**Kick-off: left-curved basket punch for knee arthroscopy**

Knee surgeons need a reusable hand punch that trims torn meniscus in small bites. Straight punches cannot reach round the condyle, so this one curves to the surgeon's left. It is worked by one gloved thumb and one finger in rings.

Targets:

- Volume: 2,000 a year.
- Working length in front of the handle: at least 110 mm. The tip points 25 to 40 degrees to the left.
- With the jaws shut, nothing that enters the joint is more than 4.5 mm across.
- Bite at least 1.7 mm wide. The mouth opens at least 2.5 mm at its tip.
- Tissue: meniscus 2 mm thick, shearing at up to 10.2 N/mm². This takes no more than 40 N at the rings.
- Several bites in a row without withdrawing the tip to empty it.
- The surgeon pries with the tip: 10 N sideways must leave no set.
- If bone blocks the jaws, 50 N at the rings breaks nothing. If a harder squeeze breaks something, it breaks outside the patient, and no piece comes loose in the joint.
- Life: 25,000 bites, with servicing by us.
- Each ring admits a gloved finger of 20 by 16 mm.
- Mass up to 40 g. It must lie in a tray 230 mm long.
- It meets blood and saline, is washed and lubricated, then steam sterilised at 134 °C for 3 minutes.

This is a quality instrument at an upper-middle price. Cost matters, but edge and life come first. Processes and suppliers are open.

## Design

**What one bite asks for**

1. **Cutting load: 82 N.** The rim should enter the tissue progressively, with about 4 mm of edge working at once: 4 × 2 × 10.2 = 82 N. The worst place for it is the beak, 5.5 mm from the jaw's pivot.

2. **Two overloads set the strength.** One is 50 N at the rings with the jaw blocked by bone. The other is whatever harder squeeze breaks the weakest piece, so I choose which piece that is.

**Getting force round a 33 degree bend**

3. **A rod inside a fixed tube.** Two half-shafts sliding on each other are simple and strong when straight. Round this bend, a stroke of 1.46 mm would carry the front leg 1.46 × sin 33° = 0.8 mm sideways, so they lose. The tube is 4.0 mm outside and 2.6 mm inside, bent on a 40 mm radius.

4. **The rod pulls to cut.** It must flex in the bend, so its 2.5 mm round is thinned there to webs 0.4 mm thick. A full round would be about 140 times stiffer (1.92 against 0.013 mm⁴). A pushing rod loses: a pin-ended web 10.3 mm long buckles at about 235 N, and a bite needs 300 N. In tension the web sees 300 N / 1.0 mm² = 300 MPa before friction. Round lands between the webs keep the rod centred. It is hard 301 wire. A full round would leave water only 0.05 mm a side, so a flat on the outside of the bend makes that 0.4 mm along every round length ahead of the fork. The gap of 0.52 mm² carries what a 0.8 mm flushing port (0.50 mm²) lets in through the nose, ahead of the head's slot.

5. **A cable is no substitute.** It would need a spring to open the jaw. The rod lets the fingers open it.

**A tip that empties itself**

6. **A hollow punch passing into a window.** A closed cup would keep the bite and have to be withdrawn. Here the fixed jaw has a through window 2.0 mm wide, flared underneath, and the bite leaves below. The punch is 1.96 mm wide, which leaves 0.02 mm a side. Its beak hangs 0.6 mm below its side edges, so it holds the tissue while the sides cut.

7. **The punch is driven from its heel.** The drive pin lies 1.7 mm from the jaw's pivot, below and behind it. A stroke of 1.46 mm opens the jaw 52 degrees, or about 47 once play is taken up. Closing ends when the punch's tail meets a roof in the fixed jaw.

**Fourteen to one in the handle**

8. **A link between handle and rod.** The handle pivot lies on the shaft's axis and the link is coupled 3.8 mm below it. Pinning the rod straight to the handle would save two pieces, but over 21 degrees that pin rises 3.8 × (1 − cos 21°) = 0.25 mm, and the rod has only 0.05 mm of room a side. The link takes up the rise, and the passage in the head carries its side force.

9. **Force at the rings.** The finger ring is 55 mm from the pivot. As the beak reaches the die, the link's arm is 3.6 mm and the drive pin's is 1.5 mm: 55 / 3.6 × cos 21° × 1.5 / 5.5 = 3.9. If friction takes a quarter, 2.9 remains, and 82 / 2.9 = 28 N.

10. **Stops in the handle.** Opening ends when a horn on the moving handle meets the roof of the head's slot, so at full opening the thin rod does not take the hand force in compression. Closing leaves 6 degrees after the punch is shut, for play and for stretch of the rod.

**Choosing what breaks**

11. **A shear pin in the handle.** It is 0.78 mm hard 301 wire in double shear: 2 × 0.478 mm² × about 1,000 MPa = 950 N in the link, or about 900 N in the rod. The head's cheeks shut its pieces in.

12. **The jaw pin must outlast it.** With bone held 4 mm out, the jaw pivot carries about 1.3 times the rod's load, but with bone 1 mm out up to 1 + 1.7 / 1 = 2.7 times: 900 × 2.7 = 2,430 N. A 1.28 mm rivet of 304, which shears at about 520 MPa, would hold only 2 × 1.287 × 520 = 1,340 N and part first, in the joint. Hard 301 wire of that size holds about 2 × 1.287 × 1,000 = 2,570 N. It could split when riveted, so its ends are laser welded into countersinks, whose flare still holds the pin if a weld cracks away from the jaw.

**Making 2,000 a year**

- **Handles:** 420 stainless, drop forged on a flat parting plane with 5 degrees of draft, then milled at the joint. Milling them whole would turn most of a plate into chips. Slot and slit are open to disc cutters. The flushing port is drilled and countersunk in the fixed handle's nose.
- **Tube:** 420, bent soft in a form tool, with a spigot milled in front.
- **Fixed jaw:** 420, turned from ground bar, then milled. The window's inner corners have 0.8 mm radii for the cutter.
- **Punch:** 420, milled and hardened, with flanks and beak ground last to its own gauged window.
- **Rod:** bent, milled, and both holes reamed in one jig.
- **Link:** laser cut from hard 301 strip. Its rear hole is reamed last, at a gauged length, which takes up the frame's tolerances.
- **Pivot pin:** turned from 304 with a shoulder, so riveting does not clamp the moving handle.
- **Bought stock:** precision tube, spring wire and strip, and 304 bar. The plain pins, and the soft 304 plug that closes the passage behind the rod, are cut and ground from stock.

All pieces are passivated. Nothing is plated.

**Putting it together through the back of the head**

1. Seat jaw, tube and fixed handle in a fixture. Laser weld both seams while the steel is soft, then harden the frame as one. Polish it and grind the die face.
2. Gauge the window, the passage and the link length. Finish punch, plug and link to suit.
3. Pin the link to the rod and feed both in through the back of the head.
4. Push the rod's eye forward, spring it up over the die, pin the punch to it and draw both back between the walls.
5. Swing the link down out of the slot, pin it to the moving handle with the shear pin, and swing both up into the head.
6. Fit the jaw pin, laser weld its ends into their countersinks and dress them flush. Then fit and rivet the handle pivot. The walls now shut in all three loose pins.
7. Press in the plug, dress it flush, lubricate and try a cut.

**Check against the brief**

| Target | Verdict |
|---|---|
| Working length 110 mm | Met: 123.8 mm along the shaft |
| 25 to 40 degrees left | Met: 33 degrees |
| 4.5 mm across, shut | Met: 4.0 mm |
| Bite 1.7 mm wide | Met: 2.0 mm window, 1.96 mm punch |
| Mouth 2.5 mm | Met: about 3 mm with play taken up |
| 40 N at the rings | To be tested: about 28 N at the beak, with friction and working edge assumed |
| Repeated bites | To be tested: the window is open below |
| 10 N prying | Met: 10 × 115 N mm / 5.2 mm³ = about 220 MPa where the tube leaves the handle; hardened 420 yields above 1,000 MPa |
| 50 N on a blocked jaw | To be tested: the link sees at most 50 × 55 / 3.4 = 810 N, and its pin holds about 950 N. Bone 1 mm from the pivot can put 810 × cos 21° × (1 + 1.7 / 1) = 2,040 N on a jaw pin that holds about 2,570 N |
| Breaks outside the patient | To be tested on blocked jaws: with bone 1 mm from the pivot, the jaw pin sees up to 2,430 N of its 2,570 N when the shear pin parts |
| 25,000 bites | Not shown: fatigue of the rod's webs and neck, the link and the shear pin is to be worked out, then edge and drive tested |
| Ring openings | Met: 23.6 × 18.6 mm for the thumb, 23.6 × 20.6 mm for the finger |
| 40 g | Met: 32 g |
| 230 mm tray | Met: 204 mm |
| Washing and steam | Washing to be tested: the rod's space cannot be opened, but water from the port runs along the rod's flat and out at the tip. Steam to be tested: all stainless and no seals |
| Price | Not costed: forging, welding and hand fitting are to be priced before release |

Trade-offs, some of them still open:

- With bone caught 1 mm from the pivot, the jaw pin outlasts the shear pin by only about a twentieth. Pin, welds and the thin wall above them are still to be proved with bone caught there, before release. If they fail, the shear pin must be thinned, yet still hold its 810 N. After a shear pin parts, the jaw pin is renewed and the tip inspected.
- Squeezing to the handle's stop every time shortens the drive's life, perhaps below 25,000. That is not settled: if the life falls short, the handle's 6 degrees of overtravel must be cut. Link and shear pin are renewed at each sharpening, which means grinding out the jaw pin's welds and drilling out the pivot rivet and the plug.
- The rod's neck bends over the mouth of the tube as the jaw opens.
- Each punch fits only its own frame.
- The tube can be flushed but not brushed. Its port takes a soft nozzle, and the handles are worked while the water runs. Blood left inside could infect the next patient, so cleaning is to be tested on soiled punches before release. If any blood stays, the rod's space must be made to open.
- The port has no cap. While the tip is in the joint, saline under pressure can run back along the rod's flat and drip from the port. The buyer is yet to be asked whether a cap must be added.

design.py (build123d, millimetres) builds the pieces and their assembly, and ends with product, the parts list, where each made piece names the folder of its shop programs. Its other words: bodies: what moves as one, the first standing still; joins: how the copies of a body hold; joints: a tree, each at 0 in the pose drawn; holds_by: the pair that keeps a setting, or hand, or load; flexible: thin and springy; stops: copies that meet at the end of a range; loops: pins that close a linkage; order: each copy with the way it comes from, and how far; show: about six seconds of the product at work; stands: false if it is held, hung or bolted down; set: formed after fitting; along: threaded on before the wire is fixed; bends: pressed aside as the other moves; yearly: how many are made in a year; spec: the ratings, loads, sizes and flows of such a product; turn: leaves its place by turning; aside: pushed off its place meanwhile; tolerances: datums, sizes and fits that matter, by piece.

FILE: design.py
"""Arthroscopic basket punch: ring handles pull a rod, which shuts a hollow punch into a window."""
from functools import cache
from itertools import pairwise
from math import atan2, cos, degrees, hypot, radians, sqrt, tan

from build123d import *


# Handles: origin on the pivot, x along the shaft, rings toward -y, z to the surgeon's right
NOSE_D, NOSE_FROM, NOSE_END, NOSE_EDGE, NOSE_LEAD = 5, 13, 20.5, 0.2, 4
DRAFT = 5  # on the edges of the forged shanks
SHANK_ANGLE, LEVER_ANGLE, LEVER_ROOT = 45.5, 72.5, (-6.1, -6.5)
SHANK = Rot(Z=SHANK_ANGLE + 180) * Rot(X=180)  # x runs down the face that looks at the other handle
LEVER = Location(LEVER_ROOT, LEVER_ANGLE + 180)
# Sections: x and y of the inner edge, direction across, width, thickness, inner and outer corner radius
HEAD_ROWS = [
    (9, -3.2, 90, 5.7, 5, 2.3, 2.3),
    (5, -5, 90, 7.6, 4.9, 1.5, 2.2),
    (1, -6.9, 92, 9.7, 4.8, 0.6, 2),
    (-2.5, -7.5, 100, 10, 4.7, 0.4, 1.8),
    (-6, -7.8, 110, 7.3, 4.6, 0.4, 1.5),
    (-9.5, -9.9, 125, 4.9, 4.5, 0.4, 1.3)]
SHANK_ROWS = [
    (20, 0, 90, 3.6, 4.3, 0.4, 1.2),
    (27, 0, 90, 2.8, 4.1, 0.4, 1.2),
    (35, 0, 90, 2.4, 3.9, 0.4, 1.2),
    (43, 0, 90, 2.4, 3.8, 0.4, 1.2),
    (51, 0, 90, 2.2, 3.5, 0.7, 1),
    (58, 0.4, 90, 1.6, 2.4, 0.7, 0.7)]
LEVER_ROWS = [
    (-8, 0, 90, 9.5, 4.8, 0.4, 0.4),
    (0, 0, 90, 7, 4.7, 0.4, 0.4),
    (8, 0, 90, 5, 4.5, 0.4, 0.4),
    (16, 0, 90, 3.7, 4.2, 0.4, 0.5),
    (24, 0, 90, 2.7, 4, 0.4, 0.8),
    (32, 0, 90, 2.4, 3.8, 0.4, 1.2),
    (39, 0, 90, 2.2, 3.5, 0.7, 1),
    (46, 0.4, 90, 1.6, 2.4, 0.7, 0.7)]
RING_L, THUMB_W, FINGER_W = 28, 23, 25  # outside
THUMB_AT, FINGER_AT = 58.5, 46.5  # ring centres along the shanks
RING_W, RING_T, RING_INSET, CROTCH_R, WEB_L = 2.2, 3.6, 0.1, 5, 21
LOBE_R, LOBE_END, STOP_ANGLE, NOTCH_REACH, SEAM = 7, -60, -134, 14, 0.1
SWING, OVERTRAVEL = 21, 6  # degrees to open the jaw, and left for the rod's stretch when it is shut
NOTCH_R = 0.8
SLOT_W, SLOT_R, SLOT_AT, SLOT_END = 2, 12.5, Vector(1.8, -10.5), Vector(-0.5, -14)  # sawn into the head from below
SLIT_W, SLIT_R, SLIT_AT = 0.9, 7, Vector(4.1, -7.3)  # sawn into the moving handle for the link
TONGUE_T, BOSS_R, HORN_R, HORN_ANGLE, HORN_TRIM = 1.9, 1.7, 1, 80, 0.2
TONGUE_FEET = (-6, -7), (3, -7)
RELIEF_W, RELIEF = 1.5, 0.1  # run-out for grinding the tongue
# The rod's passage is reamed right through the head; a flush plug, ground to the gauged bore, closes the back
SOCKET_DEPTH, PLUG_FROM, PLUG_TIGHT = 6, -3.8, 0.02
PLUG_GRIP, PLUG_LEAD = 0.8, 0.1  # only this band grips; behind it the plug clears the hard head's thin lips
PORT_AT, PORT_D, PORT_SINK_D = 13.3, 0.8, 2  # for flushing; too narrow for the link pin, which passes it in assembly

# Pivot pin: riveted over both cheeks; a shoulder keeps them apart, so the tongue stays free
HEAD_D, HEAD_H, CHEEK_Z = 2, 0.4, 2.4
PIVOT_D, PIVOT_PLAY, STEM_D, SHOULDER_Z, SINK_D = 2, 0.05, 1.5, 1.5, 2.6
PLAY = 0.02  # comes off its stem and every other pin

# Shaft
TUBE_D, CORNER, BEND, BEND_R, FRONT_LEG = 4, 95, 33, 40, 31
BORE, JAW_BORE, SPIGOT_L, SLIP = 2.6, 3.2, 2, 0.05  # precision tube, seated at both ends
SOCKET_D, SPIGOT_D = TUBE_D + SLIP, JAW_BORE - SLIP
TUBE_FROM = NOSE_END - SOCKET_DEPTH
TIP = Pos(CORNER, 0) * Rot(Y=BEND) * Pos(FRONT_LEG, 0)

# Fixed jaw: origin on the seam behind the tip
TIP_L, SEAM_EDGE, BITE, POCKET_FROM = 19, 0.1, 2, 9.3
RINSE_AT, RINSE_L, RINSE_W, RINSE_R = 7, 2, 1.6, 0.6  # opens the rod's passage from below
WINDOW_R = 0.8
WINDOW_FROM, ROOF_Y = 10.8, 1.3  # behind the window the pocket keeps a roof, which stops the punch
DOME_AT = TIP_L - TUBE_D / 2
FLARE_FROM, FLARE_Y, FLARE_ANGLE = 14.5, -1.1, 30  # relief under the cutting edge
DIE_Y, DIE_FROM, STEP_R, JAW_BORE_TO = 0.3, 15.2, 1.5, 9.7
JAW_PIVOT = Vector(12.5, 0.4)

# Linkage, shut: the link slopes from the moving handle up to the rod's fork, which slides in the nose
COUPLING, FORK, HEEL = Vector(0, -3.8), Vector(9.8, 0), Vector(-1.1, -1.3)
DRIVE = JAW_PIVOT + HEEL
LINK_L, LINK_ANGLE = (FORK - COUPLING).length, degrees(atan2(-COUPLING.Y, FORK.X))
LINK = Location(COUPLING, LINK_ANGLE)
LINK_T = 0.8
LINK_H, LINK_EYE_R, LINK_BLEND = 1.4, 1.2, 2
# With the jaw blocked, the shear pin in the handle parts before anything at the tip
PIN_D, LINK_PIN_D, SHEAR_D, PIN_EDGE, END_PLAY = 0.9, 0.9, 0.8, 0.05, 0.1
JAW_PIN_D, SINK_Z = 1.3, 1.75  # the countersinks for its welds start here and spare the thin wall above it
DRIVE_PIN_L, LINK_PIN_L = BITE - END_PLAY, 2.3

# Moving jaw: origin on its pivot, shut
CUT_GAP = 0.02  # flanks and beak are ground about the pivot hole to the gauged window of their own frame
BEAK_DROP, TOOTH, BACK_Y, TAIL_X, HEEL_SLIT_TO = 1.2, 0.6, 1.3, -2.4, 0.6
JAW_W = BITE - 2 * CUT_GAP
BEAK_R = hypot(DOME_AT + JAW_W / 2 - JAW_PIVOT.X, JAW_PIVOT.Y - DIE_Y)
BEAK_X, BEAK_BLANK = sqrt(BEAK_R ** 2 - BEAK_DROP ** 2), BEAK_R + 0.1
STOP_Y = ROOF_Y - JAW_PIVOT.Y
# Corners as x, y, radius: tail, back, beak and heel
PUNCH_ROWS = [
    (TAIL_X, STOP_Y, 0.1), (-0.7, STOP_Y, 1.6), (0.3, BACK_Y, 1), (3.2, BACK_Y, 6),
    (BEAK_BLANK, 0.2, 0), (BEAK_BLANK, -BEAK_DROP, 0), (1.5, -BEAK_DROP, 1.6), (-0.3, -2.4, 1), (TAIL_X, -2.4, 1)]
# The hollow breaks through the flanks: it leaves edges of 60 degrees and a hooked beak that holds the tissue
HOLLOW_R, HOLLOW_FROM = 2, 3
HOLLOW_RISE = sqrt(HOLLOW_R ** 2 - (JAW_W / 2) ** 2) - TOOTH
HOLLOW_TO, HOLLOW_Y = BEAK_X - sqrt(HOLLOW_R ** 2 - HOLLOW_RISE ** 2), -BEAK_DROP - HOLLOW_RISE
VENT_W, VENT_L, VENT_AT = 1, 1.8, 3.7  # lets fluid out of the hollow

# Pull rod: round wire that fills the bore. In the bend it is thinned to webs between two round lands
ROD_D, FORK_L, KNEE, LAND_L, FLEX_T, WAIST_R = BORE - 0.1, 2.8, 6, 1.2, 0.4, 1.1
FORK_END, CHORD = FORK.X - FORK_L / 2, 2 * KNEE * cos(radians(BEND / 2))
FLAT_FROM, FLAT_Z = 11.7, 0.9  # ahead of the fork, a flat on the outside of the bend lets water by
# Its neck grows thicker and lower toward the eye, whose top clears the jaw pin; corners as x, y, radius
EYE_T, EYE_R, EYE_END, NECK_FROM, THIN_TO, THICK_FROM = 0.85, 1, DRIVE.X + 1.2, -14, -12, 8
NECK_ROWS = [
    (NECK_FROM, -1.2, 0), (9.7, -1.2, 2), (DRIVE.X - 0.4, DRIVE.Y - EYE_R, 1), (EYE_END, DRIVE.Y - EYE_R, 0.6),
    (EYE_END, 0.25, 1.3), (DRIVE.X - 0.9, 0, 2), (7, 0.1, 20), (NECK_FROM, 1.2, 0)]

LIE = Pos(Z=3.2) * Rot(X=-19.2) * Rot(Y=-10.6)
LEFT, UP = Rot(X=180), (Align.CENTER, Align.CENTER, Align.MIN)


def polar(radius, angle):
    return Vector(radius, 0).rotate(Axis.Z, angle)


def outline(rows):
    with BuildSketch() as shape:
        Polygon(*[row[:2] for row in rows], align=None)
        for x, y, radius in rows:
            if radius:
                fillet(shape.vertices().sort_by_distance((x, y))[0], radius)
    return shape.sketch


def shank_section(x, y, angle, width, thick, *radii):
    lean = thick / 2 * tan(radians(DRAFT))
    with BuildSketch(Location((x, y), angle) * Plane.XZ.location) as cut:
        Polygon((0, 0), (lean, -thick / 2), (width - lean, -thick / 2),
                (width, 0), (width - lean, thick / 2), (lean, thick / 2), align=None)
        for edge, radius in zip((lean, width - lean), radii):
            fillet(cut.vertices().filter_by_position(Axis.X, edge - lean / 2, edge + lean / 2), radius)
    return cut.sketch.face()


def ring(at, width):
    """An oval ring of oval section, with the web that blends it into its shank."""
    with BuildPart() as bow:
        with BuildSketch(Pos(at, RING_INSET)) as plan:
            Rectangle(WEB_L, RING_W, align=(Align.MAX, Align.MIN))
            with Locations((0, width / 2)):
                Ellipse(RING_L / 2, width / 2)
                fillet(plan.vertices().sort_by_distance((-RING_L / 3, RING_W))[0], CROTCH_R)
                Ellipse(RING_L / 2 - RING_W, width / 2 - RING_W, mode=Mode.SUBTRACT)
        extrude(amount=RING_W / 2, both=True)
        fillet(bow.faces().filter_by(Plane.XY).edges(), 0.48 * RING_W)
        scale(by=(1, 1, RING_T / RING_W))
    return bow.part


def notch(radius):
    """The room of the shoulders under the head: an arc about the pivot, and the face that ends the overtravel."""
    with BuildSketch() as room:
        Polygon((0, 0), polar(2 * NOTCH_REACH, STOP_ANGLE), polar(2 * NOTCH_REACH, LOBE_END), align=None)
        Circle(NOTCH_REACH, mode=Mode.INTERSECT)
        Circle(radius, mode=Mode.SUBTRACT)
        fillet(room.vertices().sort_by_distance(polar(-radius, SHANK_ANGLE))[0], NOTCH_R)
    return room.sketch


def shoulders():
    return Rot(Z=OVERTRAVEL) * notch(LOBE_R + SEAM)


def tongue():
    """The land on its horn meets the roof of the slot when the jaw is wide open."""
    roof = SLOT_AT.rotate(Axis.Z, -SWING)
    with BuildSketch() as side:
        Circle(BOSS_R)
        with Locations(roof + polar(SLOT_R - HORN_R + HORN_TRIM, HORN_ANGLE - SWING), *TONGUE_FEET):
            Circle(HORN_R)
        make_hull()
        with Locations(roof):
            Circle(SLOT_R, mode=Mode.INTERSECT)
    return side.sketch


def jaw_pin(play=0):
    """The jaw's pin, or its hole: it flares at both ends, where it is welded, and runs on past the faces."""
    end = TUBE_D / 2
    half = [(0, end), (JAW_PIN_D / 2 + end - SINK_Z, end), ((JAW_PIN_D - play) / 2, SINK_Z - play / 2)]
    with BuildPart() as pin:
        with BuildSketch(Plane.XZ):
            Polygon(*[(r, -z) for r, z in half], *half[::-1], align=None)
        revolve()
    return pin.part


def flush():
    """The round of the tip, as it lies about the jaw's pivot."""
    return Solid.make_cylinder(TUBE_D / 2, TIP_L, Plane(-JAW_PIVOT, z_dir=(1, 0, 0)))


@cache
def fixed_forging():
    seams = 0, 8, 85, 95, 172, 180, 188, 265, 275, 352, 360  # where the head's flats and corners run out
    nose = Face(Wire([Edge.make_circle(NOSE_D / 2, Plane.YZ.offset(NOSE_FROM), *arc) for arc in pairwise(seams)]))
    head = [shank_section(*row) for row in HEAD_ROWS]
    shank = [SHANK * shank_section(*row) for row in SHANK_ROWS]
    with BuildPart() as forging:
        loft([Pos(X=NOSE_LEAD) * nose, nose, *head, *shank])
        split(bisect_by=Plane.YZ.offset(NOSE_FROM), keep=Keep.BOTTOM)
        extrude(nose, NOSE_END - NOSE_FROM, dir=(1, 0, 0))
        add(SHANK * ring(THUMB_AT, THUMB_W))
    return forging.part


def moving_forging():
    shank = [shank_section(*row) for row in LEVER_ROWS]
    top = shank[0].center()
    with BuildPart() as forging:
        loft(shank)
        revolve(shank[0].split(Plane(top, z_dir=(0, 1, 0))), Axis(top, (0, 0, 1)), 180)
        add(ring(FINGER_AT, FINGER_W))
    return LEVER * forging.part


def make_fixed_handle():
    with BuildPart() as handle:
        add(fixed_forging())
        chamfer(handle.faces().sort_by(Axis.X)[-1].edges(), NOSE_EDGE)
        extrude(notch(LOBE_R), NOSE_D, both=True, mode=Mode.SUBTRACT)
        with BuildSketch():
            SlotCenterPoint((SLOT_AT + SLOT_END) / 2, SLOT_AT, 2 * SLOT_R)
        extrude(amount=SLOT_W / 2, both=True, mode=Mode.SUBTRACT)
        with Locations(Plane.YZ.offset(NOSE_END)):
            CounterBoreHole(BORE / 2, SOCKET_D / 2, SOCKET_DEPTH)
        with Locations((PORT_AT, 0, NOSE_D / 2)):
            CounterSinkHole(PORT_D / 2, PORT_SINK_D / 2, NOSE_D / 2, counter_sink_angle=90)
        with Locations(Pos(Z=-CHEEK_Z) * LEFT):
            CounterBoreHole(STEM_D / 2, PIVOT_D / 2, CHEEK_Z + SHOULDER_Z)
            CounterSinkHole(STEM_D / 2, SINK_D / 2, counter_sink_angle=90)
    return handle.part


def make_plug():
    with BuildPart() as plug:
        for size, length in (BORE + PLUG_TIGHT, PLUG_GRIP), (BORE - SLIP, SLOT_R):
            with BuildSketch(Plane.YZ.offset(PLUG_FROM)):
                Circle(size / 2)
            extrude(amount=-length)
        chamfer(plug.edges().sort_by(Axis.X)[-1], PLUG_LEAD)
        add(fixed_forging(), mode=Mode.INTERSECT)
    return plug.part


def make_moving_handle():
    with BuildSketch() as joint:
        Circle(NOTCH_REACH)
        add(shoulders(), mode=Mode.SUBTRACT)
    with BuildSketch() as relief:
        offset(shoulders(), RELIEF_W)
        add(joint.sketch, mode=Mode.INTERSECT)
    with BuildPart() as handle:
        add(moving_forging())
        extrude(joint.sketch - tongue(), NOSE_D, both=True, mode=Mode.SUBTRACT)
        for side in (1, -1):
            for room, z in (joint, TONGUE_T / 2), (relief, TONGUE_T / 2 - RELIEF):
                extrude(Pos(Z=side * z) * room.sketch, NOSE_D, dir=(0, 0, side), mode=Mode.SUBTRACT)
        with Locations(SLIT_AT):
            Cylinder(SLIT_R, SLIT_W, mode=Mode.SUBTRACT)
        Hole(PIVOT_D / 2, TONGUE_T)
        with Locations(COUPLING):
            Hole(SHEAR_D / 2, TONGUE_T)
    return handle.part


def make_pivot_pin():
    journal, stem, rim = (PIVOT_D - PIVOT_PLAY) / 2, (STEM_D - PLAY) / 2, SINK_D / 2
    with BuildPart() as pin:
        with BuildSketch(Plane.XZ):
            with BuildLine():
                side = Polyline((0, CHEEK_Z + HEAD_H), (0, -CHEEK_Z), (rim, -CHEEK_Z), (journal, rim - journal - CHEEK_Z),
                                (journal, SHOULDER_Z), (stem, SHOULDER_Z), (stem, CHEEK_Z), (HEAD_D / 2, CHEEK_Z))
                TangentArc(side @ 0, side @ 1, tangent=(1, 0))
            make_face()
        revolve()
    return pin.part


def make_shaft_tube():
    with BuildPart() as tube:
        with BuildLine():
            FilletPolyline((TUBE_FROM, 0, 0), (CORNER, 0, 0), (TIP * Pos(X=SPIGOT_L)).position, radius=BEND_R)
        with BuildSketch(Plane.YZ.offset(TUBE_FROM)):
            Circle(TUBE_D / 2)
            Circle(BORE / 2, mode=Mode.SUBTRACT)
        sweep()
        with BuildSketch(TIP * Rot(Y=90)):
            Circle(TUBE_D)
            Circle(SPIGOT_D / 2, mode=Mode.SUBTRACT)
        extrude(amount=TUBE_D, mode=Mode.SUBTRACT)
    return tube.part


def window(start):
    """The die opening; its walls also guide the punch and carry its pin."""
    with BuildSketch() as plan:
        with BuildLine():
            walls = FilletPolyline((DOME_AT, BITE / 2), (start, BITE / 2),
                                   (start, -BITE / 2), (DOME_AT, -BITE / 2), radius=WINDOW_R)
            ThreePointArc(walls @ 0, (DOME_AT + BITE / 2, 0), walls @ 1)
        make_face()
    return plan.sketch


def rinse_hole():
    with BuildSketch(Plane.XZ) as plan:
        with Locations((RINSE_AT, 0)):
            RectangleRounded(RINSE_L, RINSE_W, RINSE_R)
    return plan.sketch


def make_fixed_jaw():
    with BuildPart() as jaw:
        with BuildSketch() as half:
            with BuildLine():
                Polyline((TIP_L, 0), (0, 0), (0, TUBE_D / 2), (DOME_AT, TUBE_D / 2))
                RadiusArc((DOME_AT, TUBE_D / 2), (TIP_L, 0), TUBE_D / 2)
            make_face()
            chamfer(half.vertices().sort_by_distance((0, TUBE_D / 2))[0], SEAM_EDGE)
        revolve(axis=Axis.X)
        with Locations(Plane.YZ):
            Hole(JAW_BORE / 2, JAW_BORE_TO)
        with BuildSketch(Pos(DIE_FROM - STEP_R, DIE_Y)):
            RectangleRounded(TIP_L, TIP_L, STEP_R, align=Align.MIN)
        extrude(amount=TUBE_D, both=True, mode=Mode.SUBTRACT)
        extrude(Plane.XZ * window(WINDOW_FROM), TUBE_D, both=True, mode=Mode.SUBTRACT)
        extrude(Plane.XZ.offset(-ROOF_Y) * window(POCKET_FROM), TUBE_D, dir=(0, -1, 0), mode=Mode.SUBTRACT)
        extrude(rinse_hole(), TUBE_D, mode=Mode.SUBTRACT)
        with BuildSketch(Plane.XZ.offset(-FLARE_Y)):
            SlotCenterPoint(((FLARE_FROM + DOME_AT) / 2, 0), (DOME_AT, 0), BITE)
        extrude(amount=TUBE_D / 2, taper=-FLARE_ANGLE, mode=Mode.SUBTRACT)
        with Locations(JAW_PIVOT):
            add(jaw_pin(), mode=Mode.SUBTRACT)
    return jaw.part


def make_moving_jaw():
    with BuildPart() as jaw:
        extrude(outline(PUNCH_ROWS), BITE, both=True)
        with BuildSketch(Plane.XZ):
            SlotOverall(2 * BEAK_R, JAW_W)
            split(bisect_by=Plane.YZ)
        revolve(mode=Mode.INTERSECT)
        add(flush(), mode=Mode.INTERSECT)
        with BuildSketch(Plane.XZ * Pos(X=VENT_AT)):
            SlotOverall(VENT_L, VENT_W)
        extrude(amount=TUBE_D, both=True, mode=Mode.SUBTRACT)
        with BuildSketch(Pos((HOLLOW_FROM + HOLLOW_TO) / 2, HOLLOW_Y)):
            SlotCenterToCenter(HOLLOW_TO - HOLLOW_FROM, 2 * HOLLOW_R)
            split(bisect_by=Plane.XZ)
        revolve(axis=Axis((0, HOLLOW_Y), (1, 0)), mode=Mode.SUBTRACT)
        with BuildSketch(Pos(X=HEEL_SLIT_TO)):
            Rectangle(TIP_L, TIP_L, align=(Align.MAX, Align.CENTER))
        extrude(amount=SLIT_W / 2, both=True, mode=Mode.SUBTRACT)
        Hole(JAW_PIN_D / 2, JAW_W)
        with Locations(HEEL):
            Hole(PIN_D / 2, JAW_W)
    return jaw.part


def waists():
    """What is cut from both sides of the rod, each as its place and its outline."""
    knee, reach, thin = Pos(CORNER - KNEE, 0), (CHORD - LAND_L) / 2, FLEX_T / 2
    root, end = KNEE - FRONT_LEG + LAND_L / 2, EYE_END + ROD_D
    web = outline([(-reach, ROD_D, 0), (-reach, thin, WAIST_R), (reach, thin, WAIST_R), (reach, ROD_D, 0)])
    neck = outline([(root, ROD_D, 0), (root, thin, WAIST_R), (THIN_TO, thin, BEND_R),
                    (THICK_FROM, EYE_T / 2, 0), (end, EYE_T / 2, 0), (end, ROD_D, 0)])
    cuts = (knee * Pos(X=-CHORD / 2), web), (knee * Rot(Y=BEND / 2) * Pos(X=CHORD / 2), web), (TIP, neck)
    return [(place * Rot(X=side), cut) for place, cut in cuts for side in (90, -90)]


def make_pull_rod():
    with BuildPart() as rod:
        with BuildLine():
            FilletPolyline((FLAT_FROM, 0, 0), (CORNER, 0, 0), (TIP * Pos(X=NECK_FROM)).position, radius=BEND_R)
        with BuildSketch(Plane.ZY.offset(-FLAT_FROM)):
            Circle(ROD_D / 2)
            with Locations((FLAT_Z, 0)):
                Rectangle(ROD_D, ROD_D, align=(Align.MIN, Align.CENTER), mode=Mode.SUBTRACT)
        sweep()
        with BuildSketch(Plane.YZ.offset(FORK_END)):
            Circle(ROD_D / 2)
        extrude(amount=FLAT_FROM - FORK_END)
        extrude(TIP * outline(NECK_ROWS), EYE_T, both=True)
        for place, cut in waists():
            extrude(place * cut, ROD_D, both=True, mode=Mode.SUBTRACT)
        with Locations((FORK_END, 0)):
            Box(2 * FORK_L, 2 * ROD_D, SLIT_W, mode=Mode.SUBTRACT)
        with Locations(FORK):
            Hole(LINK_PIN_D / 2, ROD_D)
        with Locations(TIP * Pos(DRIVE)):
            Hole(PIN_D / 2, ROD_D)
    return rod.part


def link_outline():
    with BuildSketch() as side:
        Rectangle(LINK_L, LINK_H, align=(Align.MIN, Align.CENTER))
        with Locations((0, 0), (LINK_L, 0)):
            Circle(LINK_EYE_R)
        fillet(side.edges().filter_by(GeomType.LINE).vertices(), LINK_BLEND)
    return side.sketch


def make_link():
    """Its rear eye is drilled last, at the length gauged on its own frame, rod and punch."""
    with BuildPart() as link:
        extrude(link_outline(), LINK_T / 2, both=True)
        Hole(SHEAR_D / 2, LINK_T)
        with Locations((LINK_L, 0)):
            Hole(LINK_PIN_D / 2, LINK_T)
    return link.part


def make_jaw_pin():
    with BuildPart() as pin:
        add(jaw_pin(PLAY))
        add(flush(), mode=Mode.INTERSECT)
    return pin.part

def dowel(hole, length):
    with BuildPart() as pin:
        Cylinder((hole - PLAY) / 2, length)
        chamfer(pin.edges().filter_by(GeomType.CIRCLE), PIN_EDGE)
    return pin.part


def make_drive_pin():
    return dowel(PIN_D, DRIVE_PIN_L)


def make_link_pin():
    return dowel(LINK_PIN_D, LINK_PIN_L)


def make_shear_pin():
    return dowel(SHEAR_D, TONGUE_T)


def at(point, frame=Location()):
    return (LIE * frame * Pos(point)).position


def way(direction, frame=Location()):
    return at(direction, frame) - at(Vector(), frame)


if __name__ == "__main__":
    assembly = Compound(children=[
        LIE * make_fixed_handle(),  # Fixed handle-1
        LIE * make_plug(),  # Plug-1
        LIE * make_moving_handle(),  # Moving handle-1
        LIE * make_pivot_pin(),  # Pivot pin-1
        LIE * make_shaft_tube(),  # Shaft tube-1
        LIE * make_pull_rod(),  # Pull rod-1
        LIE * LINK * make_link(),  # Link-1
        LIE * Pos(FORK) * make_link_pin(),  # Link pin-1
        LIE * Pos(COUPLING) * make_shear_pin(),  # Shear pin-1
        LIE * TIP * make_fixed_jaw(),  # Fixed jaw-1
        LIE * TIP * Pos(JAW_PIVOT) * make_moving_jaw(),  # Moving jaw-1
        LIE * TIP * Pos(JAW_PIVOT) * make_jaw_pin(),  # Jaw pin-1
        LIE * TIP * Pos(DRIVE) * make_drive_pin(),  # Drive pin-1
    ])

STEEL = "stainless steel 420"  # jaws of 420B; handles and tube of 420A, which the same heat leaves 8 HRC softer
SPRING = "stainless spring steel 301"  # hard as drawn or rolled: pins 1900 MPa, rod and link 1700
DUCTILE = "stainless steel 304"  # pivot pin lightly drawn, 800 to 900 MPa; plug annealed, so that it spares the hard head
X, Y, Z = Vector(1, 0, 0), Vector(0, 1, 0), Vector(0, 0, 1)
BRIGHT = {"finish": "stainless steel"}

OVER_DIE = Vector(DIE_FROM, DIE_Y + PIN_D / 2 + PLAY) - DRIVE
FRAME = ["Fixed handle-1", "Shaft tube-1", "Fixed jaw-1"]
LINKAGE, PUNCH = ["Link-1", "Link pin-1"], ["Moving jaw-1", "Drive pin-1"]
product = {
    "name": "Arthroscopic basket punch",
    "yearly": 2000,
    "pieces": {
        "Fixed handle": {"folder": "fixed_handle", "material": STEEL, **BRIGHT},
        "Plug": {"folder": "plug", "material": DUCTILE, **BRIGHT},
        "Moving handle": {"folder": "moving_handle", "material": STEEL, **BRIGHT},
        "Pivot pin": {"folder": "pivot_pin", "material": DUCTILE, **BRIGHT, "set": True},
        "Shaft tube": {"folder": "shaft_tube", "material": STEEL, **BRIGHT},
        "Pull rod": {"folder": "pull_rod", "material": SPRING, **BRIGHT, "flexible": True},
        "Link": {"folder": "link", "material": SPRING, **BRIGHT},
        "Fixed jaw": {"folder": "fixed_jaw", "material": STEEL, **BRIGHT},
        "Moving jaw": {"folder": "moving_jaw", "material": STEEL, **BRIGHT},
        "Jaw pin": {"folder": "jaw_pin", "material": SPRING, **BRIGHT, "set": True},  # its ends are melted into the countersinks
        "Drive pin": {"folder": "drive_pin", "material": SPRING, **BRIGHT},  # shut in by the fixed jaw's walls
        "Link pin": {"folder": "link_pin", "material": SPRING, **BRIGHT},  # shut in by the rod's passage
        "Shear pin": {"folder": "shear_pin", "material": SPRING, **BRIGHT},  # shut in by the head's cheeks
    },
    # Shear pin, link pin and drive pin float in their holes
    "bodies": {
        "frame": FRAME,
        "lever": ["Moving handle-1", "Shear pin-1"],
        "link": LINKAGE,
        "rod": ["Pull rod-1"],
        "jaw": PUNCH,
    },
    # Both seams are laser welded all round while the steel is soft; the frame is then vacuum hardened as one
    "joins": [
        ["Shaft tube-1", "Fixed handle-1", "weld"],
        ["Fixed jaw-1", "Shaft tube-1", "weld"],
        ["Plug-1", "Fixed handle-1", "press"],
        ["Jaw pin-1", "Fixed jaw-1", "weld"],  # in assembly, on the hard frame
        ["Pivot pin-1", "Fixed handle-1", "stake"],
    ],
    "joints": [
        # Squeezed hard, the handle stretches the rod and goes OVERTRAVEL past 0, on to its shoulders
        {"name": "handle", "type": "hinge", "on": "frame", "moves": "lever", "at": at(Vector()), "axis": way(Z),
         "range": [0, SWING], "holds_by": "hand"},
        {"name": "link", "type": "hinge", "on": "lever", "moves": "link", "at": at(COUPLING), "axis": way(Z)},
        {"name": "rod", "type": "ball", "on": "link", "moves": "rod", "at": at(FORK), "axis": way(Z)},
        {"name": "jaw", "type": "hinge", "on": "frame", "moves": "jaw", "at": at(JAW_PIVOT, TIP), "axis": way(Z, TIP)},
    ],
    "loops": [{"between": ["frame", "link"], "type": "slot", "at": at(FORK), "axis": way(Z), "along": way(X)},
              {"between": ["rod", "jaw"], "type": "ball", "at": at(DRIVE, TIP), "axis": way(Z, TIP)}],
    "stops": [{"joint": "handle", "at": 0, "between": ["Moving jaw-1", "Fixed jaw-1"]},
              {"joint": "handle", "at": SWING, "between": ["Moving handle-1", "Fixed handle-1"]}],
    "bends": [["Pull rod-1", "Shaft tube-1"]],
    "order": [
        {"put": ["Shaft tube-1"]},
        {"put": ["Fixed jaw-1"], "from": way(X, TIP), "travel": 10},
        {"put": ["Fixed handle-1"], "from": way(-X), "travel": 15},
        {"group": "rod", "steps": [
            {"put": ["Pull rod-1"]},
            {"put": ["Link-1"], "from": way(-X), "travel": 6},
            {"put": ["Link pin-1"], "from": way(Z), "travel": 6}]},
        # The rod goes in through the back with its link in line, and springs round the bend
        {"put": ["@rod"], "turn": {"at": at(FORK), "axis": way(Z), "angle": -LINK_ANGLE}, "from": way(-X), "travel": 160},
        # Its eye is pushed forward, sprung up over the die and pinned there; it then draws the open punch in
        {"group": "punch", "steps": [{"put": ["Moving jaw-1"]}, {"put": ["Drive pin-1"], "from": way(Z, TIP), "travel": 6}]},
        {"put": ["@punch"], "turn": {"at": at(JAW_PIVOT, TIP), "axis": way(Z, TIP), "angle": 30},
         "path": [way(OVER_DIE, TIP), way(TUBE_D * Y, TIP)]},
        {"put": ["Moving handle-1"], "turn": {"at": at(SLIT_AT), "axis": way(Z), "angle": 90}, "from": way(-Y), "travel": 15},
        {"put": ["Shear pin-1"], "from": way(Z), "travel": 8, "aside": {copy: way(5 * (X + Y)) for copy in FRAME + PUNCH}},
        {"put": ["Jaw pin-1"], "from": way(Z, TIP), "travel": 8},
        {"put": ["Pivot pin-1"], "from": way(-Z), "travel": 10},
        {"put": ["Plug-1"], "from": way(-X), "travel": 10},
    ],
    "show": [{"move": {"handle": SWING}, "seconds": 1.5}, {"move": {"handle": 0}, "seconds": 1.5}] * 2,
    "stands": False,
    "tolerances": {
        "Fixed jaw": {"features": [{"at": (DIE_FROM, 0, side * BITE / 2), "place": 0.02} for side in (1, -1)]},
        "Moving jaw": {"features": [  # the flanks' band is counted from the gauged window
            *[{"at": (HOLLOW_FROM, 0, side * JAW_W / 2), "place": 0.005} for side in (1, -1)],
            {"at": (0, JAW_PIN_D / 2, JAW_W / 3), "size": [0, 0.02]}]},
    },
    "spec": {
        # A bite of meniscus takes 82 N, at worst at the beak
        "work": [{"drive": "handle", "by": "hand", "out": "jaw", "travel": 40, "newtons": 82 * BEAK_X}],
        "loads": [{"joint": "handle", "newtons": 50},
                  {"on": "Fixed jaw-1", "newtons": 10, "way": way(Y), "at": at(DOME_AT * X, TIP)}],
        "grams": 32, "use": "held, wet", "celsius": [10, 134],
    },
}
